We build fertilizer bagging lines, rent them to plants and keep them in repair ourselves. Stacking by hand is the last manual job on these lines, so we need a bag palletizing robot arm, complete with its gripper and ready to bolt to the floor.

1. Bags: 50 kg, woven plastic, dusty, about 800 × 400 × 180 mm when full. They arrive on 60 mm rollers at 90 mm pitch; the gaps are free to 100 mm below the roller tops.
2. Rate: 400 bags an hour with a quarter turn between conveyor and pallet, two shifts a day.
3. Working space: bag centres 1.1 to 2.0 m from the machine's centre, in any direction, on 150 mm pallets, stacked to 1.5 m above the floor. Bags stay level and can be laid lengthways or crossways.
4. Payload: 120 kg at the tool face, gripper included. The face follows ISO 9409-1 with a 125 mm pitch circle, because our other grippers fit it.
5. Room: feet within 1.05 m square, nothing higher than 3.2 m, complete mass at most 1,200 kg.
6. If power or air fails, the arm stays where it is and the bag stays held.
7. If the control fails, no main axis may drive the arm into itself or wind up its leads.
8. Supply is 400 V three-phase and air at 6 bar. The hall is at 0 to 40 °C, with corrosive dust.
9. Repair on site: gripper exchanged in 15 minutes, any motor in an hour, and the arm's joints greased without dismantling.
10. Quantity: 300 a year.

The maker is a general machinery builder with cutting, forming, welding, machining, gear-making, moulding and finishing in house or nearby, and suppliers of castings, forgings, extrusions, plastics, rubber and electronics.

---

**What the bag and the pallet ask**

A bag beside a finished neighbour has to be released above that neighbour. The opening fingers sweep 550 mm below the tool face, so the top layer needs the face at 1,500 + 550 = 2,050 mm, at 2.0 m radius. At 400 bags an hour a cycle may take 9 s. The heaviest static case is 120 kg at full reach.

**Layout**

1. *Four driven axes.* A pallet needs three positions and one turn about the vertical. A six-axis arm adds two wrist drives of some 13 kg each, for tilts that nobody uses and drives that we would have to repair. A gantry needs posts outside the pallets, far beyond a 1.05 m square.

2. *Lengths.* The shoulder stands 215 mm ahead of the waist axis. The lower arm is 1,000 mm, the forearm 1,070 mm, and the tool axis lies 200 mm beyond the wrist pivot. With the arms opened to 155° the reach is 2,436 mm; with the face at 2,050 mm it is still 2.22 m.

3. *A 740 mm pedestal.* It puts the shoulder at 1,315 mm, so a stack at 2.0 m radius could reach 1.75 m. Standing on the floor, the same arm would stop at about 1.0 m. The highest point, the front rod's end at the wrist, is at 2.89 m. The frame is 100 × 100 × 6 mm tube under a 25 mm plate.

**Keeping the bag level without a motor**

4. *Two parallelograms.* A rear rod joins the turret to a triangle on the elbow; a front rod joins the triangle to the wrist. A driven tilt axis would depend on its brake and control to keep the bag level. The front rod's dead point is with the forearm 37.6° above level, so travel ends at 18°.

5. *Materials.* Both rods pull beside the triangle's plate and bend it, so it is ductile iron. The rods are grey iron. Rod ends and wrist turn on 30206 taper roller bearings and the triangle on 30210s, all shimmed free of play.

**Torque, axis by axis**

Drive efficiency is taken as 80%. Three axes use the same 6 kW motor (28.5 N·m rated, 72 N·m peak), so one spare serves them all.

6. *Waist.* At full reach, load and 120°/s it holds 3 kJ, which means 2 × 3,000 / 2.09² = 1,370 kg·m². The 7,800 N·m peak gives 5.7 rad/s², and a quarter turn takes 1.1 s. A 4:1 gear pair before a hollow 35.6:1 reducer sets the motor 125 mm aside and leaves the centre free for leads. The reducer is rated for 20,000 N·m of tilt.

7. *Shoulder.* Arm and payload ask up to 4,700 N·m; motor and reducer give 28.5 × 143 × 0.8 = 3,260, of which 3,100 is counted on. A 15 kN gas spring at a 111 mm lever takes 1,660 in the longest pose and leaves 3,040. A counterweight 0.4 m behind the axis would need about 420 kg and break the mass limit. The reducer's bearing sees 9,300 N·m of tilt at most and is rated 11,000.

8. *Elbow.* It asks 1,750 N·m and gets 28.5 × 139 × 0.8 = 3,170. The motor sits on the joint, which saves a crank and a third rod.

9. *Wrist.* A 2.2 kW motor and an 81:1 reducer give 410 N·m, limited by the reducer. At 300°/s the motor runs at 4,050 of its 4,500 rpm.

**Picking a dusty woven bag off rollers**

10. *Fingers.* Suction leaks through woven cloth and clogs; side clamps squeeze a loose bag out of shape. Sixteen stainless tines of 14.3 mm at 90 mm pitch enter the 30 mm roller gaps with nearly 8 mm on either side. The comb bars leave 460 mm for the 400 mm bag.

11. *Closing.* Each 63 mm cylinder pulls its jaw shut with 1,680 N at 90 mm, or 151 N·m. Half a briskly lifted bag, 335 N, and half the presser's push, 240 N, ask 575 × 0.16 = 92 N·m at the very tips.

12. *Presser.* A guided cylinder pushes down with 480 N. Its pad travels from 233 to 133 mm above the tines, either side of the 180 mm bag.

**Ends of travel**

13. *Waist.* A fixed block as wide as the stop lever would end the turn near 171°. The lever tips 14° either way, so the turn ends at 181° and the arm can face every direction. Behind it stand 3,200 J crush dampers, renewed after a crash.

14. *Shoulder and elbow.* Rubber buffers end the shoulder's travel and the elbow's folding. Cams on the forearm open a safety switch 1° past either end of its tilt range.

**Leads, hoses and bought parts**

15. Ten leads run from the connector box into the base. The earth lead ends there; nine rise through a 60 mm tube with 1.5 m or more lying free, so half a turn twists them 120° a metre at most. Two pairs go to the waist and shoulder motors. The rest follow the arms in a 38 mm conduit. Hoses loop freely to the gripper, for the wrist's ±300°.

16. Bought: motors with brakes and absolute encoders, reducers, gas spring, cylinders, valves, bearings, seals, dampers, switch and connectors.

**Making 300 a year**

- Base, turret, rod lug and rods: grey iron, sand-cast. This volume pays for patterns, and a cast shape puts metal round each bearing seat without welds to relieve.
- Lower arm, forearm and wrist housing: A356 aluminium, sand-cast, since their weight loads the shoulder. They need 1.5° draft, and openings for their cores.
- Shafts and pins of the arm: turned, with bearing journals ground. Waist gears: hobbed and case-hardened.
- Brackets, covers and gripper plates: laser-cut, and bent where needed.
- Pedestal: sawn tube and cut plate, welded and painted.

**Assembly and service**

1. Weld the pedestal, bolt on the base and press in the cable tube.
2. Hang the waist reducer under the turret, lower the turret on, and bolt the carrier from below.
3. Lay the harness; close the base; fit the waist motor.
4. Add the lower arm, shoulder motor and gas spring, which is charged once pinned.
5. Add forearm, elbow motor and triangle.
6. Hang the wrist, shrink in its shaft, and pin the rods.
7. Bolt the flange plate to the tool face, then the complete gripper to that plate.
8. Grease the joints, and master each axis with an 8 mm pin.

The gripper comes off by four M10 screws and its two lines. A motor comes off by four flange screws and two plugs, once its link is propped, since the brake leaves with it. Seven nipples grease the linkage and wrist, and the reducers have grease plugs.

**Check against the brief**

1. Bags: fit met. Beside a finished neighbour a bag drops about 235 mm; to be tested.
2. Rate: to be tested. At a friction of 0.3 the bag holds lengthways to 8.7 m/s², while at full reach the waist can bring 14 along its path and 10.7 outwards, so the control limits both. A quarter turn then takes about 1.4 s. A crash would still throw the bag, so the arm runs only inside a fence that stops one, with a gate switch that cuts the drives.
3. Working space: reach met; 2.22 m at the top layer, and 0.96 m at the nearest, which the dampers that shoulder and elbow still need may take up to 1.1 m. The parallelograms keep the bags level, and laying them either way in any direction takes 180 + 90 = 270° of the wrist's 300°. Behind the machine it is missed: the supply leads run out over the floor where a pallet would stand, and a way clear of pallet and gripper has to be worked out.
4. Payload: met statically; friction helps to hold still, so the shoulder's 3,040 N·m compare with 28.5 × 143 = 4,075. Lifting steadily, it has little spare, 2% of the 3,100 counted on; the efficiency behind that is assumed and has to be measured. The gripper, estimated at 50 kg, and a bag make 100 kg. At 0 °C the gas spring's charge pushes 7% less. In the longest pose, though, it is pressed in 72 mm, where its 45 mm rod fills 0.11 of the barrel's 1.7 litres at most and raises the push at least 1.7 / 1.59 = 1.07 times. So the 3,040 N·m still holds; to be tested. Hot and pressed in, the spring adds tilt on the reducer, to be worked out. The wrist reducer also bears some 500 N·m of tilt as the bag is swung, to be confirmed with its supplier. Above 84°/s the large motors give less than rated torque; two-shift heating is to be tested. The tool face has the standard's 125 mm circle, M10 threads, 80 mm pilot and 160 mm rim; at 146 mm, which would do for its screws, a gripper centred on the rim wouldn't fit.
5. Room: met; feet 940 mm square, height 2.89 m. Mass is estimated at 1,020 kg, to be weighed. Each foot takes four M20 anchors, whose pull has to be worked out for the plant's floor.
6. Power or air failure: brakes, valves that stay as set and a check valve are fitted; to be tested.
7. Control failure: missed. Upward, the switch leaves 18.6° for a stop estimated at 12 to 16°. Downward, it leaves 19° before the wrist motor meets the forearm; opened 8° later, it would leave only 11°, for some 110 mm of nearest reach that the brief doesn't ask for. Shoulder and elbow together can tilt the forearm at 240°/s; their two stops then add up to some 24 to 32°, more than is left either way, so the forearm needs a damped stop at both ends of its tilt. The elbow's open end and the wrist have no mechanical stop. The elbow needs one there. The wrist is no main axis, so the brief asks none of it: running on, it would tear the gripper's two lines, but the valves and check valve sit on the gripper and keep the bag held. The waist's damper takes 3,200 J, enough for the 3,000 J of motion, but a motor still driving at its peak adds 7,800 × 0.175 = 1,360 J over the damper's 10°. It must take 4,360 J in the same stroke, and lever, dog and base the greater force. The shoulder's buffers are to be tested at full speed. The payload alone brings 120 × 4.2² / 2 = 1,060 J, far beyond 20 mm of rubber, so shoulder and elbow need dampers sized for motion, motor and weight together, on lugs that bear their force. Past the shoulder's present ends the gas spring and the rear rod leave no room for the stroke. The working space needs the shoulder only from 23° back to 67° forward and the elbow folded to 38°, so 17° and 13° are free for it; whether that is enough is to be worked out.
8. Supply met: the motors are 400 V types, and the cylinders' forces above are for 6 bar. Seals, gaskets and paint against the dust: to be tested. Jaw shafts and levers, spring pins, tool flange and most large screws are only blackened; they would rust and need a lasting coating. That motors and greases suit 0 to 40 °C is for their suppliers to confirm.
9. Greasing met, except at the gas spring's eyes, which have no nipples and need maintenance-free bearings. The wrist reducer's old grease drains only with the gripper off, but that takes four screws and two lines and leaves every joint whole; exchange times to be tested.
10. Quantity: met by the chosen processes; not costed.

The model that follows doesn't have the clear way for the supply leads, the stronger waist stop, the elbow's stop at its open end, the forearm's tilt stops, the lasting coating, the gas spring's maintenance-free bearings or the dampers of shoulder and elbow yet. Its release waits for them all. Fence and control cabinet stand apart and aren't drawn.

design.py (build123d, millimetres) builds the pieces and their assembly, and ends with product, the parts list, where each made piece names the folder of its shop programs. Its other words: bodies: what moves as one, the first standing still; joins: how the copies of a body hold; joints: a tree, each at 0 in the pose drawn; stops: copies that meet at the end of a range; loops: pins that close a linkage; couples: gears, screws, belts and cables; followers: pushed along until they touch; cables: drawn only; order: each copy with the way it comes from, and how far; show: about six seconds of the product at work; stands: false if it is held, hung or bolted down; mounted: what a wall, door or bench holds; pushed: stays until it is moved on; carries: the load of its use; yearly: how many are made in a year; spec: the ratings, loads, sizes and flows of such a product; drives: what moves each axis; tools: tool points with their payload. Part 1 of 5:

FILE: design.py
"""Four-axis bag palletizing robot on its pedestal, with a finger gripper.

Every link is drawn with X forward, Y to the robot's left and Z up."""
import math
from collections import defaultdict, namedtuple
from functools import cache

from build123d import *


# ---------------------------------------------------------------- axes and pose
SHOULDER_X, SHOULDER_Z = 215, 575  # from the waist axis and the base's underside
ARM_LENGTH, FOREARM_LENGTH = 1000, 1070
REAR_PIN = (-325, 168)  # rear rod's pins, from the shoulder and elbow axes
FRONT_PIN = (260, 200)  # front rod's pins, from the elbow and wrist pivots
WRIST_X, FLANGE_Z = 200, -170  # tool flange, from the wrist pivot
WAIST, LEAN, DROOP, SPIN = 1, 47, 35, 0
LEAN_RANGE, FOLD_RANGE = (-40, 85), (25, 155)  # arm from upright; angle between the arms
DRAFT, CAST_FILLET, PORT_THREAD = 1.5, 4, 12
LEAD, REAM_LEAD = 1, 0.5  # lead-in chamfers of every seat and of every reamed hole
SLIP, TIGHT, IRON_TIGHT = 0.04, 0.025, 0.02  # off the shaft of a slip fit; interference of ground journals and dowels, and of dowels in grey iron
ZERO_PIN = 8  # each axis is mastered by a gauge pin through two reamed holes, in line with the waist and the wrist at 0, the arm upright and the elbow at ZERO_FOLD
PITCH = {3: 0.5, 4: 0.7, 5: 0.8, 6: 1, 8: 1.25, 10: 1.5, 12: 1.75, 16: 2, 20: 2.5}
CLEAR = {3: 3.4, 4: 4.5, 5: 5.5, 6: 6.6, 8: 9, 10: 11, 12: 13.5, 16: 17.5, 20: 22}
HEAD = {3: 5.5, 4: 7, 5: 8.5, 6: 10, 8: 13, 10: 16, 12: 18, 16: 24, 20: 30}
UP, DOWN, LEFT, RIGHT, AHEAD, BACK = (0, 0, 1), (0, 0, -1), (0, 1, 0), (0, -1, 0), (1, 0, 0), (-1, 0, 0)

# ---------------------------------------------------------------- pedestal
TABLE, TABLE_HEIGHT, TABLE_TOP, TABLE_OPENING = 840, 740, 25, 420  # the opening passes the base's cover
TUBE, TUBE_WALL, TUBE_RADIUS = 100, 6, 10
TABLE_INSET = 10  # land for the weld round the frame
LEG_AT = (TABLE - TUBE) / 2 - TABLE_INSET
FOOT_PLATE, FOOT_THICK, ANCHOR_AT = 220, 12, 82
LEG_LENGTH = TABLE_HEIGHT - TABLE_TOP - FOOT_THICK
RAIL_LENGTH, LOW_RAIL_Z = 2 * LEG_AT - TUBE, 100

# ---------------------------------------------------------------- bought drives
Motor = namedtuple("Motor", "name square flange length cap spigot circle screw shaft shaft_length key")
MOTOR_FITTINGS = "with thermal protector, 24 V brake and absolute encoder"
BIG_MOTOR = Motor(f"AC servo motor, 180 frame, 400 V 6 kW, 28.5 N m at 2000 rpm, 72 N m peak, 3000 rpm top speed, {MOTOR_FITTINGS}", 176, 18, 180, 20, 114.3, 200, 12, 35, 50, 10)
SMALL_MOTOR = Motor(f"AC servo motor, 130 frame, 400 V 2.2 kW, 7 N m at 3000 rpm, 21 N m peak, 4500 rpm top speed, {MOTOR_FITTINGS}", 130, 12, 150, 22, 110, 145, 8, 22, 45, 6)
SPIGOT_DEPTH = 5
# Cycloidal reducers, measured from the carrier's output face
Reducer = namedtuple("Reducer", "name ratio carrier body flange nose flange_from flange_to case spur length bore gear case_circle case_screw case_count carrier_circle carrier_screw carrier_angles o_ring play")
WAIST_REDUCER = Reducer("hollow cycloidal reducer 35.6:1, 3100 N m, 7800 N m to start and stop, 20000 N m tilting, with centre gear", 35.6,
                        340, 380, 440, 8, 64, 88, 101, 65, 101, 72, 100, 410, 12, 16, 290, 16, range(15, 360, 30), 78, 0.1)
CARRIER_GROUPS = [a + 13 * k for a in range(0, 360, 90) for k in range(-2, 3)]
# The waist's peak torque, the gas spring and the weights together tilt the shoulder's main bearing with 9,300 N m at most.
SHOULDER_REDUCER = Reducer("cycloidal reducer 144:1, 4900 N m, 12250 N m to start and stop, 11000 N m tilting and 22000 for a moment, with input gear", 144,
                           240, 280, 325, 8, 43, 66, 88, 78, 137, 62, 30, 302, 10, 24, 210, 12, CARRIER_GROUPS, 172, 0)
ARM_REDUCER = Reducer("cycloidal reducer 139:1, 3700 N m, 9300 N m to start and stop, 7000 N m tilting, with input gear", 139,
                      224, 250, 295, 8, 21, 45, 85, 78, 131, 62, 30, 272, 10, 24, 200, 12, CARRIER_GROUPS, 172, 0)  # between the two arms
WRIST_REDUCER = Reducer("cycloidal reducer 81:1, 410 N m, 1030 N m to start and stop, with input gear", 81,
                        104, 124, 165, 4, 13, 30, 62, 26, 62, 30, 18, 146, 8, 8, 60, 10, range(0, 360, 45), 38, 0)
SPUR_WIDTH = 18  # the reducers' first stage
SHOULDER_ROOM, ELBOW_ROOM = (reducer.length - reducer.flange_to + 3 for reducer in (SHOULDER_REDUCER, ARM_REDUCER))  # depth of the pockets behind their flanges
CARRIER_GRIP = 20  # under the heads of the shoulder's carrier screws
CARRIER_RING = (228, 172, 4)  # steel, between the heads of the elbow's carrier screws and the aluminium arm
Taper = namedtuple("Taper", "name bore outer width cone cup corner roller rollers angle lean apex slant")
LINK_BEARING = Taper("taper roller bearing 30206, 30 x 62 x 17.25", 30, 62, 17.25, 16, 14, 1, 7.5, 16, 13.856, 11.927, -100.123, 111.295)
ELBOW_BEARING = Taper("taper roller bearing 30210, 50 x 90 x 21.75", 50, 90, 21.75, 20, 17, 1.5, 9.4, 20, 15.996, 14.12, -127.99, 143.474)
LINK_SEAL, FORK_SEAL, ELBOW_SEAL, TUBE_SEAL = (40, 55, 7), (40, 62, 7), (60, 85, 8), (70, 90, 10)  # DIN 3760: shaft, bore, width
CENTRE_BEARING, PINION_BEARING = (80, 100, 10), (55, 80, 13)  # 61816 and 61911, sealed and greased for life, since they lie above the gear room's grease
SHIM = (50.2, 61.8, 1)  # DIN 988; its thickness is picked to set the preload of a pair of taper roller bearings
O_RING, GROOVE = 2, (1.55, 2.7)  # cord; depth and width of its groove

# ---------------------------------------------------------------- base
BASE_FOOT, BASE_CORNER, BASE_PLATE, BASE_RELIEF, BASE_PAD = 650, 85, 38, 10, 165
BASE_BOLT, BASE_EYE, EYE_TURN, BASE_SEAT_Z = (222, 290), 250, 90, 36
CONE_R, CONE_Z, NECK_R, NECK_Z, BASE_WALL = 290, 158, 208, 236, 16
WELL_R, WAIST_Z, FLOOR_Z = 196, 200, 175  # the reducer's well, its seat and the floor's underside
SPOT, EARTH_X = 2, -80  # depth of spot faces; the earth screw under the floor
BOX_X, BOX_HALF, BOX_TOP, BOX_WALL, BOX_RIM = -437, 198, 198, 12, 22
BOX_MID = (BASE_RELIEF + BOX_TOP) / 2
BULKHEAD_X, LEAD_INSERT = (-278, -262), (130, 75, 60)  # the wall that shuts the connector box off, and the y, z and size of the insert that grips the leads in it
BASE_OPENING, BASE_COVER, COVER_CIRCLE = 340, (400, 3), 370  # in the base's underside
GASKET, HATCH_GASKET, SQUEEZED = 5, 3, 0.68  # closed-cell foam, and the share of it that is left under the screws
DRAIN, DRAIN_Z, DRAIN_RING = 8, 187, 12  # the waist's grease leaves through the carrier and the base's floor
# The waist's stop is a lever that the turret's steel dog tips over between two dampers, so that it ends the turn 1 degree past 180 either way.
# At full speed and reach with 120 kg the waist holds 3 kJ. A damper takes that in 10 degrees more, and is then renewed; dog and lever stay under 450 MPa.
LEVER_STOP = (-296, 0, 45)  # its pin, low in a well that is open underneath
STOP_LEVER, STOP_TILT, STOP_PIN, STOP_THICK, STOP_PLAY = (236, 40), 14, (20, 60), 25, 3  # lever: length and width
DAMPER, DAMPER_AT, DAMPER_SWING = (50, 70, 12), 180, 14  # diameter, length and stud; where the lever meets it, and the lever's turn that crushes it
STOP_BLOCK, STOP_GAP, STOP_BEAM_Z, STOP_EAR_Z, STOP_BLOCK_Z = (84, 316), 96, 150, 210, 232
WAIST_ZERO, WAIST_ZERO_Z = (-246, -70), STOP_BLOCK_Z + 1
PANEL_THICK, PANEL_SCREW = 4, (184, 81)
SOCKET_Y, SOCKET_CUT, SOCKET_SCREW = (135, 65), (35, 86), (32, 103)  # size 16 B bulkhead housings
HATCH_AT, HATCH, HATCH_CUT, HATCH_SCREW, HATCH_THICK = (72, 34), (146, 58), (108, 44), 64, 2
INLET_Y, INLET_Z = (-20, -95), -42  # air, and the gripper's signals
BOARD, BOARD_HOLES, BOARD_GAP = (130, 76, 1.6), (120, 66), 25
CELL_Y, CELL_PEGS = (12, -8), (23.24, 6, 2.64)  # two AA holders and their fixing holes
BOARD_PLUGS = [(x, -26) for x in (-40, -10, 12, 38)]  # on its back: cabinet, waist, shoulder, arm
TUBE_BORE, TUBE_COLLAR, TUBE_TOP, TUBE_BOSS_R = 60, (90, 6), 366, 57  # the waist's cable tube, and the turret's boss over its seal
LEADS = {"waist encoder": (8, 19, 16), "waist power": (12, 19, 62), "gripper signals": (7, 19, 108), "arm encoders": (8, 19, 150), "elbow power": (12, 19, 195), "air": (10, 19, 240),
         "shoulder power": (12, 19, 290), "shoulder encoder": (8, 19, 335), "wrist power": (10, 0, 0), "earth": (5, 10, 355)}  # diameter; radius and angle in the bundle

# ---------------------------------------------------------------- turret
DISC_R, DISC_Z, DECK_R, DECK_Z = 265, 266, 240, 357
RECESS_R, RECESS_Z = 226, WAIST_Z + WAIST_REDUCER.flange_to  # takes the reducer's flange
DOG_R, DOG_HALF, DOG_FOOT, DOG_SEAT_Z, DOG_PAD_Z = 320, 25, 80, DISC_Z + 8, 314  # the dog's foot lies in a notch in the disc's rim
DOG_SCREW_X, DOG_SCREW_Y = 241, (-60, -24, 24, 60)
GEAR_ROOM_R, GEAR_ROOM_Z, ROOF_Z, GEAR_Z = 185, 335, 324, 296
MODULE, PINION_TEETH, WHEEL_TEETH, WHEEL_WIDTH, WHEEL_BORE, WHEEL_CIRCLE, BACKLASH = 2.5, 20, 80, 22, 90, 108, 0.2
WAIST_MOTOR, STAND_BORE, PINION_BEARING_Z = (-100, -75, 460), 84, 345
WEB_Y, TOWER_PARTING, CHEEK_PARTING = (-27, 30), 131, 260
TURRET_PARTINGS = (WAIST_MOTOR[1], 0, TOWER_PARTING, CHEEK_PARTING)  # the cores that form the turret's outside meet in these planes, and each is drawn along Y
HOUSING_R, HOUSING_FACE, HOUSING_Y, SHOULDER_Y, RIM_Y, SKIRT_R = 163, -56, -32, 5, 35, 145
TOWER_X, TOWER_Y, TOWER_Z = (-240, -150), (45, 150), 545
LUG_Y, LUG_PARTING, LUG_FOOT, LUG_SCREW_X, LUG_SCREW_Y, LUG_DOWEL_X = (62, 120), 97, 22, (-222, -174), (60, 134), -198
CHEEK_Y, CHEEK_PORT = (250, 280), (-128, 385, 44)  # the leads' way into the conduit
CONDUIT_LEADS = {"elbow power": (-9, 0), "wrist power": (1, 10.5), "arm encoders": (9.5, 4.5), "gripper signals": (9.5, -4.5), "air": (1, -10.5)}  # where each lies in that port
CONDUIT_BOX, CONDUIT_BOX_SCREWS, CONDUIT_HEIGHT = (112, 56, 68), (90, 70), 44
LEAD_CLAMP, CLAMP_PITCH = (20, 44, 24), 11  # for a motor's two leads
CHEEK = [(75, 335, 10), (-45, 485, 150), (-195, 548, 30), (-270, 548, 15), (-270, 335, 15)]
STOP_R, STOP_Y, STOP_HALF, STOP_LUG, TURRET_LUG = 190, 38, 22, 40, 56  # the lugs bear the drives' peak torque
STOP_MARGIN, BACK_MARGIN = 2, 0.5  # degrees from a range's end to its lug; leaning back, the buffer meets before the arm reaches the rear rod
BUFFER = (40, 20, 8)  # diameter, height, stud

# ---------------------------------------------------------------- gas spring
SPRING_Y, SPRING_TAIL, SPRING_HEAD = 202, (-265, 445), (65, -125)  # its pins in the turret and in the arm
SPRING_PIN, SPRING_PIN_LENGTH, SPRING_PIN_HEAD, SPRING_PIN_CIRCLE = 25, 180, (76, 8), 54
SPRING_EYE, SPRING_GAP, TAIL_FACE_Y = 54, 62, 74  # the eyes swivel, and float on their pins in the forks as cast
SPRING_BARREL, SPRING_ROD, SPRING_BODY, SPRING_ROD_LENGTH = 80, 45, (60, 400), 330
SPRING_STROKE = (534, 644)  # between the pins: 551.5 as the forward buffer meets its lug, 538.3 with that squeezed flat, and 638.2 at the longest

# ---------------------------------------------------------------- links; rows are x, right, left, under, over, corner radius
ARM_PARTING, ARM_WALL, EAR_Y, FORK_Y, CROTCH_X = 140, 14, 310, (156, 266), 205
ARM_ROWS = [(-2, 100, 310, -148, -102, 18), (20, 100, 310, -176, -74, 18), (65, 100, 310, -191, -44, 18), (130, 100, 308, -186, 26, 20), (200, 104, 286, -162, 80, 22),
            (280, 112, 256, -139, 86, 22), (370, 115, 245, -131, 84, 22), (560, 115, 245, -124, 80, 22), (760, 115, 245, -116, 77, 22), (810, 115, 234, -116, 77, 22),
            (860, 112, 204, -119, 82, 18), (925, 109, 171, -128, 114, 12), (985, 109, 170, -131, 131, 10)]  # the neck runs out into the head without a notch
ARM_ROOM = (235, 850)
ARM_WINDOW, ARM_PORT, ARM_HOLDERS, ARM_MID, ARM_PAD_Y = (555, 110, 68), (465, 64), (380, 690), -22, 250
FOOT_R, FOOT_Y = 166, SHOULDER_Y + SHOULDER_REDUCER.flange_to + 3
HEAD_R, HEAD_Y, HEAD_DISH, ELBOW_Y = 136, (107, 172), (126, 156, 12), 113  # dish: radius, floor and corner
STUB_Y, STUB_FLANGE, STUB_PILOT, STUB_CIRCLE = 160, (120, 18), (40, 12), 96
FOLD_X, FOLD_Y, FOLD_Z = 215, 86, 8  # the forearm's buffer
ZERO_FOLD, ELBOW_ZERO, ZERO_TAB_Y = 45, (170, 22), (114, 145)  # the pin hole in the forearm, and the arm's tab over it
FOREARM_WALL = 10
FOREARM_ROWS = [(40, -36, 64, -134, 140, 14), (150, -40, 64, -108, 144, 16), (300, -44, 62, -72, 135, 18), (450, -48, 58, -52, 118, 18), (600, -48, 54, -43, 96, 18),
                (750, -46, 48, -40, 72, 18), (900, -43, 43, -43, 50, 16), (1000, -40, 40, -44, 43, 14), (1065, -39, 39, -42, 42, 14)]
FOREARM_ROOM, FOREARM_PORTS, FOREARM_HOLDERS, FOREARM_PAD_Y = (115, 1015), (330, 775, 880, 985), ((290, 25, 30), (620, 26, 0)), -54
BRANCH_BOX, BRANCH_SCREWS = (70, 100, 58), (50, 114)  # on the first pad: the elbow motor's leads leave the conduit here
HUB_R, HUB_Y, NOSE_R, NOSE_HALF = 150, -60, 46, 42
ELBOW_MOTOR_Y = ELBOW_Y - ARM_REDUCER.flange_to - ELBOW_ROOM - 28
DROOP_RANGE = (-18, 104)  # the forearm below level; the front rod has its dead point at -37.6, and nothing meets before 124
# Two cams on the forearm's nose push the overtravel switch's roller in. It is set on its slots to open after 2 mm, 1 degree past either end of that range, and stays open for 25 more
CAM, CAM_RAMP, CAM_HALF, CAM_LEAD = [(40, -6), (50, -6), (52, 11), (45, 27), (32, 27)], [(47, -8), (47, 0, 10), (57, 22)], 10, 5  # as cast, and its milled ramp, which starts so many degrees early
SWITCH, SWITCH_X, SWITCH_HEAD, SWITCH_TRAVEL, ROLLER, ROLLER_X = (50, 32, 16), 104, (15, 10), 6, (12, 6), 54.5
TRIANGLE = [(-335, 200), (-30, 122, 520), (250, 232), (280, 175), (150, 105, 250), (2, -146, 76), (-130, 62, 300), (-335, 135)]
TRIANGLE_PANEL = [(-262, 148, 6), (-30, 108, 480), (200, 178, 6), (122, 112, 200), (80, 52, 8), (0, 88, 110), (-84, 42, 8), (-132, 84, 200)]
TRIANGLE_Y, TRIANGLE_PANEL_DEPTH, TRIANGLE_HUB_R, TRIANGLE_HUB_Y = (225, 252), 7, 66, (180, 258)
BOSS_R, HUB_WIDTH, HUB_GAP, SEAL_LAND, ELBOW_LAND = 45, 60, 2, 12, 17
REAR_BOSS_Y, FRONT_BOSS_Y, WRIST_BOSS_Y = (152, 254), (220, 274), (72, 156)
REAR_ROD, REAR_ROD_BOW, FRONT_ROD, ROD_POCKET = (68, 48), 92, (52, 36), (20, 13)  # depth and width; pockets: rim and depth
REAR_POCKETS, FRONT_POCKETS, ROD_SOLID = 2, 4, 80  # pockets a side, and how far from the pins their row begins
FRONT_ROD_Y = HEAD_Y[1] + 5 + FRONT_ROD[1] / 2  # its bar passes beside the lower arm's head
TIE_HOLE, ROD_TIE = 9, 120  # screws hold the castings on the machine through these holes
PIN_PILOT, PIN_CIRCLE, PIN_GRIP, PIN_WASHER = 12, 26, 40, (38, 5)
BOSS_FLOOR, BOSS_POCKET = 46, 46  # long pin bosses are cored out behind this floor
LINK_CAP, ELBOW_CAP, ELBOW_WASHER = (88, 6, 75, 5), (128, 8, 110, 6), (62, 6)  # caps: diameter, flange, screw circle, screw
# Each cap has an O-ring on its spigot and a nipple in its middle. Fresh grease passes through the bearings and out under the seal, whose lip faces outward
CAP_RING_Z, NIPPLE = -5, (6, 5.5)
FORK_INNER, FORK_OUTER, FORK_X, WRIST_DECK, WRIST_NOSE = 44, 96, 62, (-85, -35), 288
WRIST_CHEEK = [(-10, 46), (95, 50, 170), (232, 212), (292, 190), (284, -85, 10), (10, -85, 60), (-30, -30)]
WRIST_CHEEK_Y, WRIST_CHEEK_TAPER = 104, (54, 100, 40)  # the front rod pulls beside this cheek: its outer face, and where it swells to it from the ear (from, to, radius)
WRIST_FORK = [(-5, 46), (100, -8, 80), (250, -8, 15), (250, -85), (10, -85, 60), (-30, -30)]
TOOL_FLANGE, TOOL_CIRCLE, TOOL_PILOT, TOOL_RECESS = (160, 26), 125, (80, 6), 3
WRIST_REDUCER_Z = FLANGE_Z + TOOL_FLANGE[1] - TOOL_RECESS
HOSE_BRACKET, HOSE_SCREW_X, BRACKET_THICK = [(185, -35, 5), (475, -35, 5), (475, 118, 5), (435, 118, 5), (435, 22, 8), (185, 22, 5)], (205, 255), 8
HOSE_EYE = (455, 96, 25)
JUNCTION_BOX = (74, 44, 26)
HOLDER_HEIGHT, HOLDER_SCREW, HOLDER_FOOT, HOLDER_SADDLE, CONDUIT = 30, 30, 8, 100, 38

# ---------------------------------------------------------------- gripper, from the underside of its flange plate
FLANGE_PLATE, PLATE_SPIGOT, PLATE_BORE, PLATE_CIRCLE = (224, 12), (25, 8), 13, 200  # the spigot centres the adapter, and its bore passes the wrist's grease plug
DOWEL_SLOT = (10 + SLIP, 2)  # width and straight length; it points at the axis, so the pilots centre flange plate and adapter, and the dowel only clocks them
WRIST_ZERO = (102, 200)  # radius and angle of the pin hole
ADAPTER, ADAPTER_THICK, ADAPTER_BEND = (260, 230, 150), 10, 15
PROFILE, PROFILE_LENGTH, SLOT_LIP = (40, 80), 900, 4.5
PROFILE_Y, PROFILE_Z = (ADAPTER[1] + PROFILE[0]) / 2, PROFILE[1] / 2 - ADAPTER[2]
PLATE, PLATE_HALF, BRIDGE_X, BRIDGE_SCREW_X = 10, 160, (130, 375), (165, 340)
CROSS_HALF, CROSS_END = 62, 150  # the cross plate ends under the rails
PLATE_Z = -ADAPTER[2] - PLATE
JAW_X, PILLOW_Y, PILLOW_HEIGHT, PILLOW_BOLTS, PILLOW_FOOT = 200, 88, 36.5, 105, 15  # UCP205
JAW_Z = PLATE_Z - PILLOW_HEIGHT
JAW_SHAFT, JAW_ARM_Y, JAW_THICK, JAW_KEY, JAW_DISC = 25, 184, 20, (8, 7, 20), (54, 4, 40)
LEVER, LEVER_LEAN, LEVER_HUB, LEVER_BUSH = 98, 23, 24.5, (12, 14, 15)
RING_ENDS, SPACER_TUBE = (-21, 13), (32, 3)  # the pillow blocks' rings, and the spacers that set them and the lever between the jaw's arms
TRUNNION_X, TRUNNION_Z, TRUNNION_Y, TRUNNION_BLOCK, RAM_STROKE = 345, -105, 39, (50, 25, 65), 75
BAR, BAR_Z, TINE_X, TINE_PITCH, TINE_COUNT = 20, (-147, -227), 40, 90, 8
TINE, TINE_HOLE = 14.3, 14.5  # 9/16 inch bar
TINE_Z, TINE_REACH, TINE_BEND = (-125, -294), 200, 30
PRESS_BODY, PRESS_STROKE, PRESS_OUT, PRESS_SCREW, PAD = (64, 110, 140), 100, 80, (40, 90), (110, 400, 6)
PRESS_Z, CROSS_THICK, CROSS_BEND, CROSS_CROWN = -90, 8, 12, 180  # the cross plate arches up between the rails, so that the pad travels from 233 to 133 above the tines; a full bag is 180 thick

# ================================================================ drawing aids
Cut = namedtuple("Cut", "kind places d depth")  # kind: seat, recess, hole, sink, ream, tap (blind), thread (through), plug (fine, through) or port (fine, at a long hole's mouth); a place is the mouth, with Z out of the metal


def facing(way, x=0, y=0, z=0):
    """A place whose Z axis points that way."""
    return Location(Plane((x, y, z), x_dir=LEFT if way[0] else AHEAD, z_dir=way))


def circle_of(place, d, count, start=0):
    """Places on a pitch circle; count may be a list of angles."""
    angles = [start + 360 * k / count for k in range(count)] if isinstance(count, int) else count
    return [place * Pos(*polar(d / 2, a)) for a in angles]


def grid_of(place, across, along):
    return [place * Pos(i * across / 2, j * along / 2) for i in (-1, 1) for j in (-1, 1)]


def lifted(places, z):
    return [p * Pos(0, 0, z) for p in places]


def flipped(place, z=0):
    return place * Pos(0, 0, z) * Rot(180, 0, 0)


def polar(r, angle):
    return r * math.cos(math.radians(angle)), r * math.sin(math.radians(angle))


def swung(x, y, angle):
    c, s = polar(1, angle)
    return x * c - y * s, x * s + y * c


def outline(corners):
    """A face in XY through corners (x, y) or (x, y, radius)."""
    if sum(a[0] * b[1] - a[1] * b[0] for a, b in zip(corners, [*corners[1:], corners[0]])) < 0:
        corners = corners[::-1]
    points, runs, edges = [Vector(*c[:2]) for c in corners], [], []
    for k, (corner, p) in enumerate(zip(corners, points)):
        a, b = (points[k - 1] - p).normalized(), (points[(k + 1) % len(points)] - p).normalized()
        half, r = math.radians(a.get_angle(b)) / 2, corner[2] if len(corner) > 2 else 0
        runs.append((p + a * r / math.tan(half), p + (a + b).normalized() * r * (1 / math.sin(half) - 1), p + b * r / math.tan(half), r))
    for (start, middle, end, r), following in zip(runs, runs[1:] + runs[:1]):
        edges += [Edge.make_three_point_arc(start, middle, end)] if r else []
        edges += [Edge.make_line(end, following[0])] if (following[0] - end).length > 1e-6 else []
    return Face(Wire(edges))


def teardrop(r, upper, lower):
    """A circle about the origin, drawn out by its tangents to two points."""
    a, b = (polar(r, math.degrees(math.atan2(p[1], p[0]) + side * math.acos(r / math.hypot(*p)))) for p, side in ((upper, 1), (lower, -1)))
    return Face(Wire([Edge.make_three_point_arc(a, (-r, 0), b), Edge.make_line(b, lower), Edge.make_line(lower, upper), Edge.make_line(upper, a)]))


def slot(width, *points):
    """A round-ended strip along a line of two points or an arc of three."""
    with BuildSketch() as sketch:
        SlotArc(Edge.make_line(*points) if len(points) == 2 else Edge.make_three_point_arc(*points), width)
    face = sketch.face()
    return face if face.normal_at().Z > 0 else -face


def oblong(x0, x1, y0, y1, r=0):
    return [(x0, y0, r), (x1, y0, r), (x1, y1, r), (x0, y1, r)]


def centred(across, along, r=0):
    return oblong(-across / 2, across / 2, -along / 2, along / 2, r)


def both_sides(half):
    """Corners, and their mirror images in the X axis."""
    return [*half, *((x, -y, *r) for x, y, *r in half[::-1] if y)]


def revolved(profile, place=Location()):
    """A solid of revolution about the place's Z axis, from corners (r, z) or (r, z, radius)."""
    return Solid.revolve(Plane.XZ * outline(profile), 360, Axis.Z).moved(place)


def drum(d, z0, z1, place=Location(), edge=0, bore=0):
    """A cylinder or ring along the place's Z axis, with rounded outer edges."""
    return revolved([(bore / 2, z0), (d / 2, z0, edge), (d / 2, z1, edge), (bore / 2, z1)], place)


def boss(r, y0, y1, x=0, z=0, edge=3, parting=None, draft=DRAFT):
    """A round cast boss along Y, drafted away from the parting."""
    widest = min(max(y0 if parting is None else parting, y0), y1)
    lean = math.tan(math.radians(draft))
    crown = [(r, widest)] if y0 + 2 * edge < widest < y1 - 2 * edge else []
    return revolved([(0, y0), (r - lean * (widest - y0), y0, edge), *crown, (r - lean * (y1 - widest), y1, edge), (0, y1)], facing(LEFT, x, 0, z))


def slab(shape, low, high, edge=0, parting=None, plane=Plane.XY):
    """An outline drawn out from low to high, with rounded rims, and drafted if it has a parting."""
    face = outline(shape) if isinstance(shape, list) else shape
    with BuildPart() as part:
        if parting is None:
            extrude(face.moved(Pos(0, 0, low)), high - low, dir=UP)
        else:
            for side, reach in ((face, high - parting), (-face, parting - low)):
                if reach:
                    extrude(side.moved(Pos(0, 0, parting)), reach, taper=DRAFT)
        if edge:
            levels = part.edges().group_by(Axis.Z)
            fillet([e for level, z in ((levels[0], low), (levels[-1], high)) if z != parting for e in level], edge)
    return part.part.moved(Location(plane))


def wall(shape, y0, y1, edge=0, parting=None):
    """A slab along Y, from an outline in (x, z)."""
    return slab(shape, -y1, -y0, edge, None if parting is None else -parting, Plane.XZ)


def rib(x, thick, foot, top, reach):
    """A drafted rib across X that runs out along Y, from its top at y = 0 down to its foot."""
    thin = thick - 2 * abs(reach) * math.tan(math.radians(DRAFT))
    ends = [Plane.XZ.offset(-y) * outline(oblong(x - t / 2, x + t / 2, foot - 12, z, 5)).outer_wire() for y, t, z in ((0, thick, top), (reach, thin, foot + 6))]
    return Solid.make_loft(ends, ruled=True)


def row_at(rows, x):
    """The section at x, on curves that pass through the rows and never overshoot them."""
    rates = [[(v - u) / (b[0] - a[0]) for u, v in zip(a, b)] for a, b in zip(rows, rows[1:])]
    slopes = [rates[0], *([2 * p * q / (p + q) if p * q > 0 else 0 for p, q in zip(a, b)] for a, b in zip(rates, rates[1:])), rates[-1]]
    k = max(i for i in range(len(rows) - 1) if rows[i][0] <= x or i == 0)
    h = rows[k + 1][0] - rows[k][0]
    t = (x - rows[k][0]) / h
    return [(1 + 2 * t) * (1 - t) ** 2 * a + t * (1 - t) ** 2 * h * p + t * t * (3 - 2 * t) * b + t * t * (t - 1) * h * q for a, b, p, q in zip(rows[k], rows[k + 1], slopes[k], slopes[k + 1])]


def beam(rows, parting, thickness=0, span=None, count=30):
    """A cast beam lofted through its rows, drafted both ways from the parting; with a thickness, the room inside it."""
    start, end = span or (rows[0][0], rows[-1][0])
    lean, wires = math.tan(math.radians(DRAFT)), []
    for k in range(count):
        x, y0, y1, z0, z1, r = row_at(rows, start + (end - start) * k / (count - 1))
        y0, y1, z0, z1, r = y0 + thickness, y1 - thickness, z0 + thickness, z1 - thickness, max(r - thickness, 6)
        a, b = lean * (parting - y0), lean * (y1 - parting)
        crown = [[(parting, z0)], [(parting, z1)]] if not thickness else [[], []]
        wires.append(Plane.YZ.offset(x) * outline([(y0, z0 + a, r), *crown[0], (y1, z0 + b, r), (y1, z1 - b, r), *crown[1], (y0, z1 - a, r)]).outer_wire())
    return Solid.make_loft(wires)


def cutter(kind, d, depth):
    """What one hole takes away. A tapped hole is drilled three pitches deeper than its thread."""
    if kind == "tap":
        pitch = PITCH[d]
        return revolved([(0, 0), (d / 2, 0), (d / 2, -depth), ((d - pitch) / 2, -depth), ((d - pitch) / 2, -depth - 3 * pitch), (0, -depth - 3 * pitch)])
    if kind == "port":
        return revolved([(0, 0), (d / 2, 0), (d / 2, -PORT_THREAD), ((d - 1) / 2, -PORT_THREAD), ((d - 1) / 2, -depth), (0, -depth)])
    if kind in ("seat", "ream"):
        lead = LEAD if kind == "seat" else REAM_LEAD
        return revolved([(0, 0), (d / 2 + lead, 0), (d / 2, -lead), (d / 2, -depth), (0, -depth)])
    return drum(d, -depth, 0)


def machine(cuts):
    """Cuts seats and holes into the part that is being built."""
    for cut in cuts:
        tool = cutter(cut.kind, cut.d, cut.depth)
        add([tool.moved(place) for place in cut.places], mode=Mode.SUBTRACT, clean=False)


def blend(r=CAST_FILLET):
    """Rounds the inside corners that the last feature made."""
    fillet(edges(Select.NEW), r)


def turned(profile, cuts=()):
    with BuildPart() as part:
        revolve(Plane.XZ * outline(profile), Axis.Z)
        machine(cuts)
    return part.part


def plate(corners, thickness, holes=(), windows=(), cuts=()):
    """A flat piece on z = 0; holes are (places, diameter), windows are outlines."""
    with BuildPart() as part:
        with BuildSketch():
            add(outline(corners)) if isinstance(corners, list) else Circle(corners / 2)
            for places, d in holes:
                with Locations(*places):
                    Circle(d / 2, mode=Mode.SUBTRACT)
            for window in windows:
                add(outline(window), mode=Mode.SUBTRACT)
        extrude(amount=thickness)
        machine(cuts)
    return part.part


def case_ring(reducer, place):
    return circle_of(place, reducer.case_circle, reducer.case_count, 180 / reducer.case_count)


def carrier_ring(reducer, place):
    return circle_of(place, reducer.carrier_circle, reducer.carrier_angles)


def case_cuts(reducer, place):
    """The pilot and tapped ring that take a reducer's case."""
    return [Cut("seat", [place], reducer.body + reducer.play, reducer.case - reducer.flange_to + 2), Cut("tap", case_ring(reducer, place), reducer.case_screw, 2 * reducer.case_screw + 4)]


def reducer_room(reducer, place, depth):
    """The pocket, as cast, that a reducer reaches into; the shoulder's steps in behind the case."""
    r, lean, ledge = reducer.body / 2 - 3, math.tan(math.radians(DRAFT)), reducer.case - reducer.flange_to + 2
    inner = reducer.carrier / 2 + 1 if reducer is SHOULDER_REDUCER else r
    shelf = [(r - ledge * lean, -ledge), (inner - ledge * lean, -ledge)] if inner < r else []
    return revolved([(0, 1), (r, 1), *shelf, (inner - depth * lean, -depth, 5), (0, -depth)], place)


def carrier_cuts(reducer, seat, pilot, grip):
    """The pilot and screw holes that take a reducer's carrier; seat is the carrier's face."""
    return [Cut("seat", lifted([seat], pilot), reducer.carrier, pilot), Cut("hole", carrier_ring(reducer, seat), CLEAR[reducer.carrier_screw], grip)]


def motor_ring(motor, place):
    return circle_of(place, motor.circle, 4, 45)


def motor_cuts(motor, place, depth=SPIGOT_DEPTH + 1, tapped=21):
    """The pilot and tapped ring that take a motor. In line with a reducer, the pilot runs through, and both are cut from one side."""
    return [Cut("seat", [place], motor.spigot, depth), Cut("tap", motor_ring(motor, place), motor.screw, tapped)]


def boss_cuts(joint, length):
    """The pilot and six sunk screws that hold a link pin; joint is the boss's inner face."""
    return [Cut("seat", [joint], LINK_SEAL[0], PIN_PILOT), Cut("hole", circle_of(flipped(joint, -PIN_GRIP), PIN_CIRCLE, 6), CLEAR[6], PIN_GRIP - PIN_PILOT),
            Cut("sink", circle_of(flipped(joint, -length), PIN_CIRCLE, 6), 11, length - PIN_GRIP)]


def boss_pocket(joint, length):
    r, deep = BOSS_POCKET / 2, length - BOSS_FLOOR
    return revolved([(0, 0), (r, 0, 3), (r + deep * math.tan(math.radians(DRAFT)), deep + 1), (0, deep + 1)], flipped(joint, -BOSS_FLOOR))


def cap_ring(cap, mouth):
    return circle_of(mouth, cap[2], 6, 30)


def hub_cuts(mouth, width, bearing=LINK_BEARING, seal=LINK_SEAL, cap=LINK_CAP, land=SEAL_LAND):
    """Bearing seat, seal seat and cap screws of a hub, all from the cap's side."""
    return [Cut("seat", [mouth], bearing.outer, width - land), Cut("seat", lifted([mouth], land - width), seal[1], land), Cut("tap", cap_ring(cap, mouth), cap[3], 14)]


def holder_screws(place):
    return [place * Pos(0, side * HOLDER_SCREW) for side in (-1, 1)]


def holder_cuts(places):
    return [Cut("tap", [p for place in places for p in holder_screws(place)], 6, 10)]


def spring_pin_cuts(mouth):
    return [Cut("ream", [mouth], SPRING_PIN, SPRING_PIN_LENGTH + 4), Cut("tap", circle_of(mouth, SPRING_PIN_CIRCLE, 3), 6, 16)]


# ================================================================ base
BASE_BOLTS = [Pos(i * a, j * b) for a, b in (BASE_BOLT, BASE_BOLT[::-1]) for i in (-1, 1) for j in (-1, 1)]
BASE_EYES = grid_of(Pos(0, 0, BASE_SEAT_Z), 2 * BASE_EYE, 2 * BASE_EYE)
PANEL = Location(Plane((BOX_X, 0, BOX_MID), x_dir=RIGHT, z_dir=BACK))
PANEL_SCREWS = [Pos(i * PANEL_SCREW[0], j * PANEL_SCREW[1]) for i in (-1, 0, 1) for j in (-1, 0, 1) if i or j]
BOX_OPENING = centred(2 * (BOX_HALF - BOX_RIM), BOX_TOP - BASE_RELIEF - 2 * BOX_RIM + 6, 10)
WAIST_SCREWS, EARTH = carrier_ring(WAIST_REDUCER, facing(DOWN, z=FLOOR_Z + SPOT)), facing(DOWN, EARTH_X, 0, FLOOR_Z + SPOT) * Rot(0, 0, 180)
COVER_SCREWS = circle_of(facing(DOWN, z=BASE_RELIEF), COVER_CIRCLE, 8, 22.5)
DRAIN_HOLE, DRAIN_PLUG = Pos(WAIST_REDUCER.carrier_circle / 2, 0), facing(AHEAD, NECK_R + 1.5, 0, DRAIN_Z)
STOP_AXIS, INSERT_PLACE = facing(BACK, *LEVER_STOP), facing(BACK, BULKHEAD_X[0], *LEAD_INSERT[:2])
STOP_UPRIGHT, DAMPER_TILT = STOP_AXIS * Rot(0, 0, -90), STOP_TILT + DAMPER_SWING / 2
DAMPER_BACK = DAMPER[1] + (STOP_LEVER[1] / 2 - polar(DAMPER_AT, DAMPER_SWING / 2)[1]) / math.cos(math.radians(DAMPER_SWING / 2))
DAMPER_SEATS = [STOP_UPRIGHT * Rot(0, 0, side * DAMPER_TILT) * facing(way, DAMPER_AT, side * DAMPER_BACK) for side, way in ((-1, LEFT), (1, RIGHT))]
BASE_CUTS = [Cut("seat", [Pos(0, 0, WAIST_Z + 4)], WAIST_REDUCER.carrier + WAIST_REDUCER.play, 4), Cut("seat", [Pos(0, 0, WAIST_Z)], *TUBE_COLLAR),
             Cut("hole", carrier_ring(WAIST_REDUCER, Pos(0, 0, WAIST_Z)), CLEAR[16], WAIST_Z - FLOOR_Z),
             Cut("recess", lifted(BASE_BOLTS, BASE_PLATE) + lifted(BASE_EYES, BASE_PLATE - BASE_SEAT_Z), 36, BASE_PLATE - BASE_SEAT_Z),
             Cut("hole", lifted(BASE_BOLTS, BASE_SEAT_Z), CLEAR[20], BASE_SEAT_Z), Cut("thread", BASE_EYES, 16, BASE_SEAT_Z),
             Cut("sink", lifted(WAIST_SCREWS, SPOT), 28, SPOT), Cut("sink", lifted([EARTH], SPOT), 40, SPOT),
             Cut("tap", [*(PANEL * p for p in PANEL_SCREWS), EARTH], 6, 13), Cut("thread", COVER_SCREWS, 6, BOX_WALL),
             Cut("port", [DRAIN_PLUG], 10, 70), Cut("hole", lifted([DRAIN_HOLE], WAIST_Z), DRAIN, WAIST_Z - DRAIN_Z),
             Cut("ream", lifted([STOP_AXIS], STOP_PIN[1] / 2), STOP_PIN[0] - IRON_TIGHT, STOP_PIN[1] + 6), Cut("ream", [Pos(*WAIST_ZERO, WAIST_ZERO_Z)], ZERO_PIN, 24), Cut("tap", DAMPER_SEATS, DAMPER[2], 15),
             Cut("thread", [facing(BACK, LEVER_STOP[0] - STOP_BLOCK[0] / 2, WAIST_ZERO[1], z) for z in (208, 222)], 8, 14)]


def stop_slot(more=0):
    """The outline of the slot that the stop's lever swings in, or of the wall round it."""
    half, top = STOP_LEVER[1] / 2 + STOP_PLAY + 1 + more, BOX_TOP - LEVER_STOP[2] + 10
    cos, sin = polar(1, STOP_TILT + DAMPER_SWING)
    return both_sides([(-LEVER_STOP[2] - 15, half - 2), (half * (cos - 1) / sin, half, 20), (top, (half + top * sin) / cos)])


@cache
def stop_well():
    """That slot, and the wider trough of the dampers."""
    half, top, (cos, sin) = DAMPER[0] / 2 + STOP_PLAY, STOP_BLOCK_Z - LEVER_STOP[2], polar(1, DAMPER_TILT)
    floor, rim = DAMPER_AT - half, (DAMPER_BACK + top * sin) / cos
    with BuildPart() as part:
        add(slab(stop_slot(), -STOP_THICK / 2 - STOP_PLAY, STOP_THICK / 2 + STOP_PLAY))
        add(slab(both_sides([(floor / cos, 0, 20), (*swung(floor, DAMPER_BACK, DAMPER_TILT), 2), (top, rim), (top + 20, rim - 2)]), -half, half))
        face = STOP_THICK / 2 + STOP_PLAY / 2  # two bosses guide the lever on its pin
        add([revolved([(0, side * face), (STOP_PIN[0], side * face), (STOP_PIN[0] + 2, side * (face + STOP_PLAY)), (0, side * (face + STOP_PLAY))]) for side in (-1, 1)], mode=Mode.SUBTRACT)
    return part.part.moved(STOP_UPRIGHT)


@cache
def base_outside():
    half, cut = BASE_FOOT / 2, BASE_FOOT / 2 - BASE_CORNER
    octagon = [(*swung(x, y, a), 50) for a in range(0, 360, 90) for x, y in ((half, cut), (cut, half))]
    with BuildPart() as foot_plate:
        add(slab(octagon, 0, BASE_PLATE, parting=BASE_RELIEF))
        fillet(edges().group_by(Axis.Z)[-1], 6)
        for across, along in ((2 * BASE_PAD, 2 * BASE_FOOT), (2 * BASE_FOOT, 2 * BASE_PAD)):  # it stands on four corner pads
            add(slab(centred(across, along), -1, BASE_RELIEF, parting=-1), mode=Mode.SUBTRACT)
    with BuildPart() as part:
        add(slab(oblong(BOX_X - 20, -40, -BOX_HALF - 4, BOX_HALF + 4), BASE_RELIEF, BOX_TOP, parting=BASE_RELIEF))  # connector box
        fillet(edges().group_by(Axis.Z)[-1].filter_by(Axis.X), 8)
        split(bisect_by=Plane.YZ.offset(BOX_X))
        add(revolved([(0, BASE_RELIEF), (CONE_R + 14, BASE_RELIEF), (CONE_R + 14, BASE_PLATE), (CONE_R, BASE_PLATE, 22), (NECK_R + 2, CONE_Z, 40), (NECK_R, NECK_Z, 3),
                      (WELL_R + 1, NECK_Z, 2), (WELL_R, WAIST_Z + 4, 4), (0, WAIST_Z + 4)]))
        fillet([edge for edge in edges(Select.NEW) if edge.bounding_box().max.Z > BASE_PLATE + 1], 6)
        add(foot_plate.part)
        # blocks of the waist's stop, and the boss of the waist's pin hole
        add(slab(centred(*STOP_BLOCK, 8), BOX_TOP - 5, STOP_BLOCK_Z, 3, BOX_TOP - 5).moved(Pos(*LEVER_STOP[:2])))
        blend()
        add(slab(oblong(-14, 16, -16, 16, 8), BOX_TOP - 5, WAIST_ZERO_Z, 3, BOX_TOP - 5).moved(Pos(*WAIST_ZERO)))
        add(slab(centred(STOP_BLOCK[0] + 2, STOP_GAP), STOP_EAR_Z, STOP_BLOCK_Z, parting=STOP_BLOCK_Z).moved(Pos(*LEVER_STOP[:2])), mode=Mode.SUBTRACT)
    return part.part


@cache
def base_room():
    floor = BASE_RELIEF + BOX_WALL
    with BuildPart() as part:
        add(revolved([(0, -30), (BASE_OPENING / 2 - 2, -30), (BASE_OPENING / 2, BASE_RELIEF), (BASE_OPENING / 2, floor, 3), (CONE_R - 32, floor, 8), (CONE_R - 33, BASE_PLATE + 14, 20),
                      (NECK_R - BASE_WALL, CONE_Z - 8, 30), (NECK_R - BASE_WALL, FLOOR_Z, 8), (TUBE_BORE / 2 + 2, FLOOR_Z, 6), (TUBE_BORE / 2, NECK_Z), (0, NECK_Z)]))
        add(slab(oblong(BULKHEAD_X[1], -90, BASE_WALL - BOX_HALF, BOX_HALF - BASE_WALL, 10), floor, FLOOR_Z - 3, 8))  # the cone runs on to the bulkhead
        add(drum(LEAD_INSERT[2], BULKHEAD_X[0] - BULKHEAD_X[1], 0, INSERT_PLACE))
        add(slab(oblong(BOX_X + 20, BULKHEAD_X[0], BOX_WALL - BOX_HALF, BOX_HALF - BOX_WALL, 10), floor, BOX_TOP - BOX_WALL, 8))
        add(slab(BOX_OPENING, -32, 40).moved(PANEL))
        # walls of the stop's well, and the beam that backs its dampers
        add(slab(stop_slot(BOX_WALL), -STOP_PIN[1] / 2, STOP_PIN[1] / 2, 6).moved(STOP_UPRIGHT), mode=Mode.SUBTRACT)
        add(slab(centred(STOP_BLOCK[0], 2 * BOX_HALF), STOP_BEAM_Z, BOX_TOP, 8).moved(Pos(*LEVER_STOP[:2])), mode=Mode.SUBTRACT)
    return part.part


def make_base():
    with BuildPart() as part:
        add(base_outside())
        add([base_room(), stop_well()], mode=Mode.SUBTRACT)
        machine(BASE_CUTS)
    return part.part


# ================================================================ turret
SHOULDER = Pos(SHOULDER_X, 0, SHOULDER_Z)
WAIST_MOTOR_FACE = Pos(*WAIST_MOTOR)
SHOULDER_SEAT, SHOULDER_MOTOR_FACE = SHOULDER * facing(LEFT, y=SHOULDER_Y), SHOULDER * facing(RIGHT, y=HOUSING_Y)
TAIL_PIN = facing(RIGHT, SPRING_TAIL[0], TAIL_FACE_Y, SPRING_TAIL[1])
LUG_SCREWS = [Pos(x, y, TOWER_Z) for x in LUG_SCREW_X for y in LUG_SCREW_Y]
LUG_DOWELS = [Pos(LUG_DOWEL_X, y, TOWER_Z) for y in LUG_SCREW_Y]
LUG_JOINT = SHOULDER * facing(LEFT, REAR_PIN[0], LUG_Y[1], REAR_PIN[1])
CONDUIT_PLACE = facing(LEFT, CHEEK_PORT[0] + 26, CHEEK_Y[1], CHEEK_PORT[1])
HEEL_X, HEEL_THICK = 68, 40
WEB_RIBS = [(HEEL_X, HEEL_THICK, 510, (-200, 195)), (188, 34, 470, (-116, 116))]  # x, thickness, top and reach: they carry the shoulder's web out to the turret's rim, and keep it under 60 MPa at the shoulder's peak torque
CLAMP_PLACES = {axis: Pos(HEEL_X - HEEL_THICK / 2, 0) * Rot(0, 0, -math.copysign(DRAFT, y)) * facing(BACK, 0, y, z) * Rot(0, 0, turn) for axis, y, z, turn in (("waist", 24, 456, -90), ("shoulder", -148, 380, 180))}
TURRET_PLUGS = [Pos(x, y, DECK_Z) for x, y in ((115, -112), (115, 95), (-110, 95))]  # two for grease and a vent; the drain is in the base
SHOULDER_INLET = SHOULDER * Rot(0, -36, 0) * facing(AHEAD, HOUSING_R, -4)  # grease, to the carrier's face; it leaves by the arm's foot
WEB_PAD_X, WEB_PAD_Y, WEB_PAD_Z = 108, WEB_Y[0] - 8, (385, 415)
TURRET_TIE_HOLES = [*(facing(RIGHT, WEB_PAD_X, WEB_PAD_Y, z) for z in WEB_PAD_Z), facing(RIGHT, 155, WEB_Y[0], 385)]
SHOULDER_ZERO, ZERO_TAB = SHOULDER * facing(RIGHT, 0, -12, STOP_R), 24
CORED_PILOT, HOUSING_FLOOR = 54, SHOULDER_Y - 15  # radius of a large motor's pilot as cast
DOG_SCREWS, DOG_NOTCH = [facing(DOWN, DOG_SCREW_X, y, DOG_SEAT_Z) for y in DOG_SCREW_Y], (RECESS_R - 20, DISC_R + 1, -DOG_FOOT - 0.2, DOG_FOOT + 0.2)
TURRET_SPARES = [Cut("tap", [facing(LEFT, x, CHEEK_Y[1], 500) for x in (-175, -135)], 10, 16),  # left open, for the user's fittings
                 Cut("tap", [facing(LEFT, -287, CHEEK_Y[0] + 20, SPRING_TAIL[1] + z) for z in (-24, 0, 24)], 6, 10)]

TURRET_CUTS = [*case_cuts(WAIST_REDUCER, facing(DOWN, z=RECESS_Z)),
               Cut("seat", [facing(DOWN, z=GEAR_ROOM_Z)], *CENTRE_BEARING[1:]), Cut("seat", [facing(DOWN, z=GEAR_ROOM_Z + CENTRE_BEARING[2])], TUBE_SEAL[1], TUBE_SEAL[2] + 2),
               Cut("recess", [facing(DOWN, *WAIST_MOTOR[:2], ROOF_Z)], STAND_BORE, PINION_BEARING_Z - 1 - ROOF_Z), Cut("recess", [Pos(*WAIST_MOTOR[:2], PINION_BEARING_Z + PINION_BEARING[2] + 10)], PINION_BEARING[1], PINION_BEARING[2] + 11),
               *motor_cuts(BIG_MOTOR, WAIST_MOTOR_FACE), *motor_cuts(BIG_MOTOR, SHOULDER_MOTOR_FACE, HOUSING_FLOOR - HOUSING_Y), *carrier_cuts(SHOULDER_REDUCER, SHOULDER_SEAT, 6, CARRIER_GRIP),
               Cut("sink", carrier_ring(SHOULDER_REDUCER, SHOULDER_MOTOR_FACE), 20, SHOULDER_Y - HOUSING_Y - CARRIER_GRIP),
               Cut("tap", LUG_SCREWS + DOG_SCREWS, 12, 24), Cut("ream", LUG_DOWELS, 10 - IRON_TIGHT, 15), *spring_pin_cuts(TAIL_PIN), Cut("tap", [*grid_of(CONDUIT_PLACE, *CONDUIT_BOX_SCREWS), *CLAMP_PLACES.values()], 6, 13),
               *TURRET_SPARES, Cut("plug", TURRET_PLUGS, 10, DECK_Z - ROOF_Z), Cut("port", [SHOULDER_INLET], 10, HOUSING_R - 79), Cut("hole", TURRET_TIE_HOLES, TIE_HOLE, WEB_Y[1] - WEB_PAD_Y),
               Cut("ream", [facing(DOWN, *WAIST_ZERO, DISC_Z)], ZERO_PIN, 34), Cut("ream", [SHOULDER_ZERO], ZERO_PIN, ZERO_TAB + 2)]


@cache
def turret_casting():
    x, y, z = WAIST_MOTOR
    with BuildPart() as part:
        # disc and deck, with the reducer's recess and the gear room underneath
        add(revolved([(GEAR_ROOM_R, RECESS_Z), (RECESS_R, RECESS_Z, 3), (RECESS_R + 1, DISC_Z, 2), (DISC_R, DISC_Z, 3), (DISC_R, DISC_Z + 17, 8), (DECK_R + 1, DISC_Z + 35, 20), (DECK_R, DECK_Z, 10),
                      (0, DECK_Z), (0, ROOF_Z), (GEAR_ROOM_R - 1, ROOF_Z, 10)]))
        add(wall(oblong(-70, 70, DISC_Z + 1, DECK_Z - 4, 4), -DISC_R - 1, 16 - DECK_R, parting=16 - DECK_R))  # pad for the rating plate
        blend(2)
        # stand of the waist motor, with its gusset
        add(revolved([(0, DECK_Z - 10), (58, DECK_Z - 10), (58, z - 60, 30), (84, z - 28), (0, z - 28)], Pos(x, y)))
        blend()
        with BuildPart():
            add(wall(oblong(x - 92, x + 92, z - 33, z + 20, 12), y - 90, y + 90, 8, y))
            split(bisect_by=Plane.XY.offset(z), keep=Keep.BOTTOM)
        add(wall([(x - 50, DECK_Z - 10), (x - 50, z - 48), (x - 72, z - 48, 10), (x - 118, DECK_Z - 10)], y - 9, y + 9, 3, y))
        blend()
        # shoulder housing on its web and ribs
        add(wall([(HEEL_X, DECK_Z - 10), (215, DECK_Z - 10), (215, DISC_Z + 30), (246, DISC_Z + 30, 10), (338, 492), (HEEL_X, 540)], *WEB_Y, 4, 0))
        blend(8)
        add([rib(x0, thick, DECK_Z, top, reach) for x0, thick, top, reaches in WEB_RIBS for reach in reaches])
        add(wall([(186, DECK_Z - 20), (226, DECK_Z - 20), (320, 470), (264, 472)], -66, 60, 5, 0))
        add(wall(slot(26, *((WEB_PAD_X, level) for level in WEB_PAD_Z)), WEB_PAD_Y, WEB_Y[0] + 2, 2, WEB_Y[0] + 2))
        blend()
        add(boss(HOUSING_R, HOUSING_FACE, FOOT_Y - 4, SHOULDER_X, SHOULDER_Z, parting=0))
        for lean, side, margin in zip(LEAN_RANGE, (-1, 1), (BACK_MARGIN, STOP_MARGIN)):  # the lugs that the arm's buffers meet
            near, far = (-side * (STOP_HALF + BUFFER[1] + more) for more in (0, TURRET_LUG))
            lug = [(STOP_R - 43, near, 4), (STOP_R + 22, near, 6), (STOP_R + 22, (2 * near + far) / 3, 6), (STOP_R - 36, far, 20), (STOP_R - 74, far, 4)]
            add(wall(lug, HOUSING_FACE, STOP_Y + 17, 3, 0).moved(SHOULDER * Rot(0, lean + side * margin - 90, 0)))
        add(wall([(-20, HOUSING_R - 8), (20, HOUSING_R - 8), (12, STOP_R + 12, 10), (-12, STOP_R + 12, 10)], -ZERO_TAB / 2, ZERO_TAB / 2, 2, 0).moved(SHOULDER))  # tab of the shoulder's pin hole
        blend()
        # the motor's recess, the skirt round the reducer's nose, and the room for its flange
        add(revolved([(0, HOUSING_Y - 40), (144, HOUSING_Y - 40), (143, HOUSING_Y - 25), (137, HOUSING_Y, 4), (CORED_PILOT, HOUSING_Y), (CORED_PILOT, HOUSING_FLOOR), (80, HOUSING_FLOOR, 3), (82, SHOULDER_Y + 6),
                      (SKIRT_R - 1, SHOULDER_Y + 6, 4), (SKIRT_R + 1, RIM_Y), (FOOT_R + 1, RIM_Y, 12), (FOOT_R + 2, FOOT_Y + 10), (0, FOOT_Y + 10)], SHOULDER * facing(LEFT)), mode=Mode.SUBTRACT)
        with BuildPart():  # pad for the screws of the stop's dog
            add(drum(2 * DISC_R - 4, DISC_Z + 4, DOG_PAD_Z, bore=2 * RECESS_R + 6))
            add(slab(oblong(0, DISC_R, -DOG_FOOT - 14, DOG_FOOT + 14), DISC_Z, DECK_Z), mode=Mode.INTERSECT)
            fillet(edges(), CAST_FILLET)
        # rear platform, the tower of the rod lug, and the ears of the gas spring
        add(wall(oblong(-262, 36, DECK_Z - 31, DECK_Z - 1, 10), TOWER_Y[0] - 5, CHEEK_Y[0] + 15, 5, TOWER_PARTING))
        blend()
        with BuildPart():
            add(wall(oblong(TOWER_X[0] - 1, TOWER_X[1] + 1, DECK_Z - 20, TOWER_Z + 20), *TOWER_Y, 5, TOWER_PARTING))
            split(bisect_by=Plane.XY.offset(TOWER_Z), keep=Keep.BOTTOM)
        add(wall(oblong(-208, -164, DECK_Z + 8, TOWER_Z - 42, 10), TOWER_Y[0] - 1, TOWER_Y[1] - 22, 4, TOWER_Y[0] - 1), mode=Mode.SUBTRACT)
        add(boss(SPRING_PIN_HEAD[0] / 2 + 5, TOWER_Y[0] - 1, TAIL_FACE_Y, *SPRING_TAIL, edge=0), mode=Mode.SUBTRACT)
        ear = [(-228, DECK_Z - 10), (-228, 535), (-252, 535, 10), (-335, SPRING_TAIL[1], 40), (-252, DECK_Z - 10, 10)]
        add(wall(ear, TOWER_PARTING - 21, TOWER_PARTING + 9, 4, TOWER_PARTING))
        blend()
        add(boss(40, TAIL_FACE_Y, SPRING_Y - SPRING_GAP / 2, *SPRING_TAIL, edge=1, parting=TOWER_PARTING))
        add(wall(ear, SPRING_Y + SPRING_GAP / 2, CHEEK_Y[0] + 20, 4, CHEEK_PARTING))
        add(wall(CHEEK, *CHEEK_Y, 7, CHEEK_PARTING))
        blend()
        add(drum(CHEEK_PORT[2], *CHEEK_Y, facing(LEFT, CHEEK_PORT[0], 0, CHEEK_PORT[1])), mode=Mode.SUBTRACT)
        # the cable tube's boss and the cored bores
        add(revolved([(0, DECK_Z - 2), (TUBE_BOSS_R + 4, DECK_Z - 2), (TUBE_BOSS_R + 4, DECK_Z), (TUBE_BOSS_R, DECK_Z, CAST_FILLET), (TUBE_BOSS_R - 1, TUBE_TOP - 2, 3), (0, TUBE_TOP - 2)]))
        add(revolved([(0, ROOF_Z - 1), (69, ROOF_Z - 1), (66, GEAR_ROOM_Z, 4), (38, GEAR_ROOM_Z), (38, TUBE_TOP), (0, TUBE_TOP)]), mode=Mode.SUBTRACT)
        cored, top = PINION_BEARING[1] / 2 - 3, PINION_BEARING_Z + PINION_BEARING[2]  # the cone above the seat leads the bearing in
        add(revolved([(0, ROOF_Z), (cored, ROOF_Z), (cored, top - 3), (STAND_BORE / 2, top + 7), (STAND_BORE / 2, z), (0, z)], Pos(x, y)), mode=Mode.SUBTRACT)
    return part.part


def make_turret():
    with BuildPart() as part:
        add(turret_casting())
        add(slab(oblong(*DOG_NOTCH), DISC_Z, DOG_SEAT_Z), mode=Mode.SUBTRACT)
        machine(TURRET_CUTS)
    return part.part


LUG_WEB_Y = (78, 116)
LUG_CUTS = [*boss_cuts(LUG_JOINT, LUG_Y[1] - LUG_Y[0]), Cut("hole", lifted(LUG_SCREWS, LUG_FOOT), CLEAR[12], LUG_FOOT), Cut("ream", [flipped(p) for p in LUG_DOWELS], 10, LUG_FOOT),
            Cut("hole", [flipped(LUG_JOINT, LUG_Y[0] - LUG_Y[1])], 7, LUG_Y[1] - LUG_Y[0] - PIN_PILOT), Cut("tap", [facing(RIGHT, x, LUG_WEB_Y[0], 595) for x in (-208, -188)], 6, 10)]
LUG_LANDS = (TOWER_Y[0], LUG_SCREW_Y[0] + 13), (LUG_SCREW_Y[1] - 13, TOWER_Y[1])  # milled flat under the screws' heads
LUG_STOCK = 3  # above and below its foot, at the parting


@cache
def rod_lug_casting():
    x, z = SHOULDER_X + REAR_PIN[0], SHOULDER_Z + REAR_PIN[1]
    with BuildPart() as part:
        add(wall(oblong(*TOWER_X, TOWER_Z - LUG_STOCK, TOWER_Z + LUG_FOOT + LUG_STOCK, 3), *TOWER_Y, 1, LUG_PARTING))
        add(wall([(TOWER_X[0] + 9, TOWER_Z + 10), (TOWER_X[1] - 9, TOWER_Z + 10), (-150, 640, 120), (x + 28, z - 24), (x - 26, z + 26), (-205, 690, 200)], *LUG_WEB_Y, 6, LUG_PARTING))
        blend()
        add(boss(BOSS_R + 1, *LUG_Y, x, z, edge=2, parting=LUG_PARTING))
        blend()
    return part.part
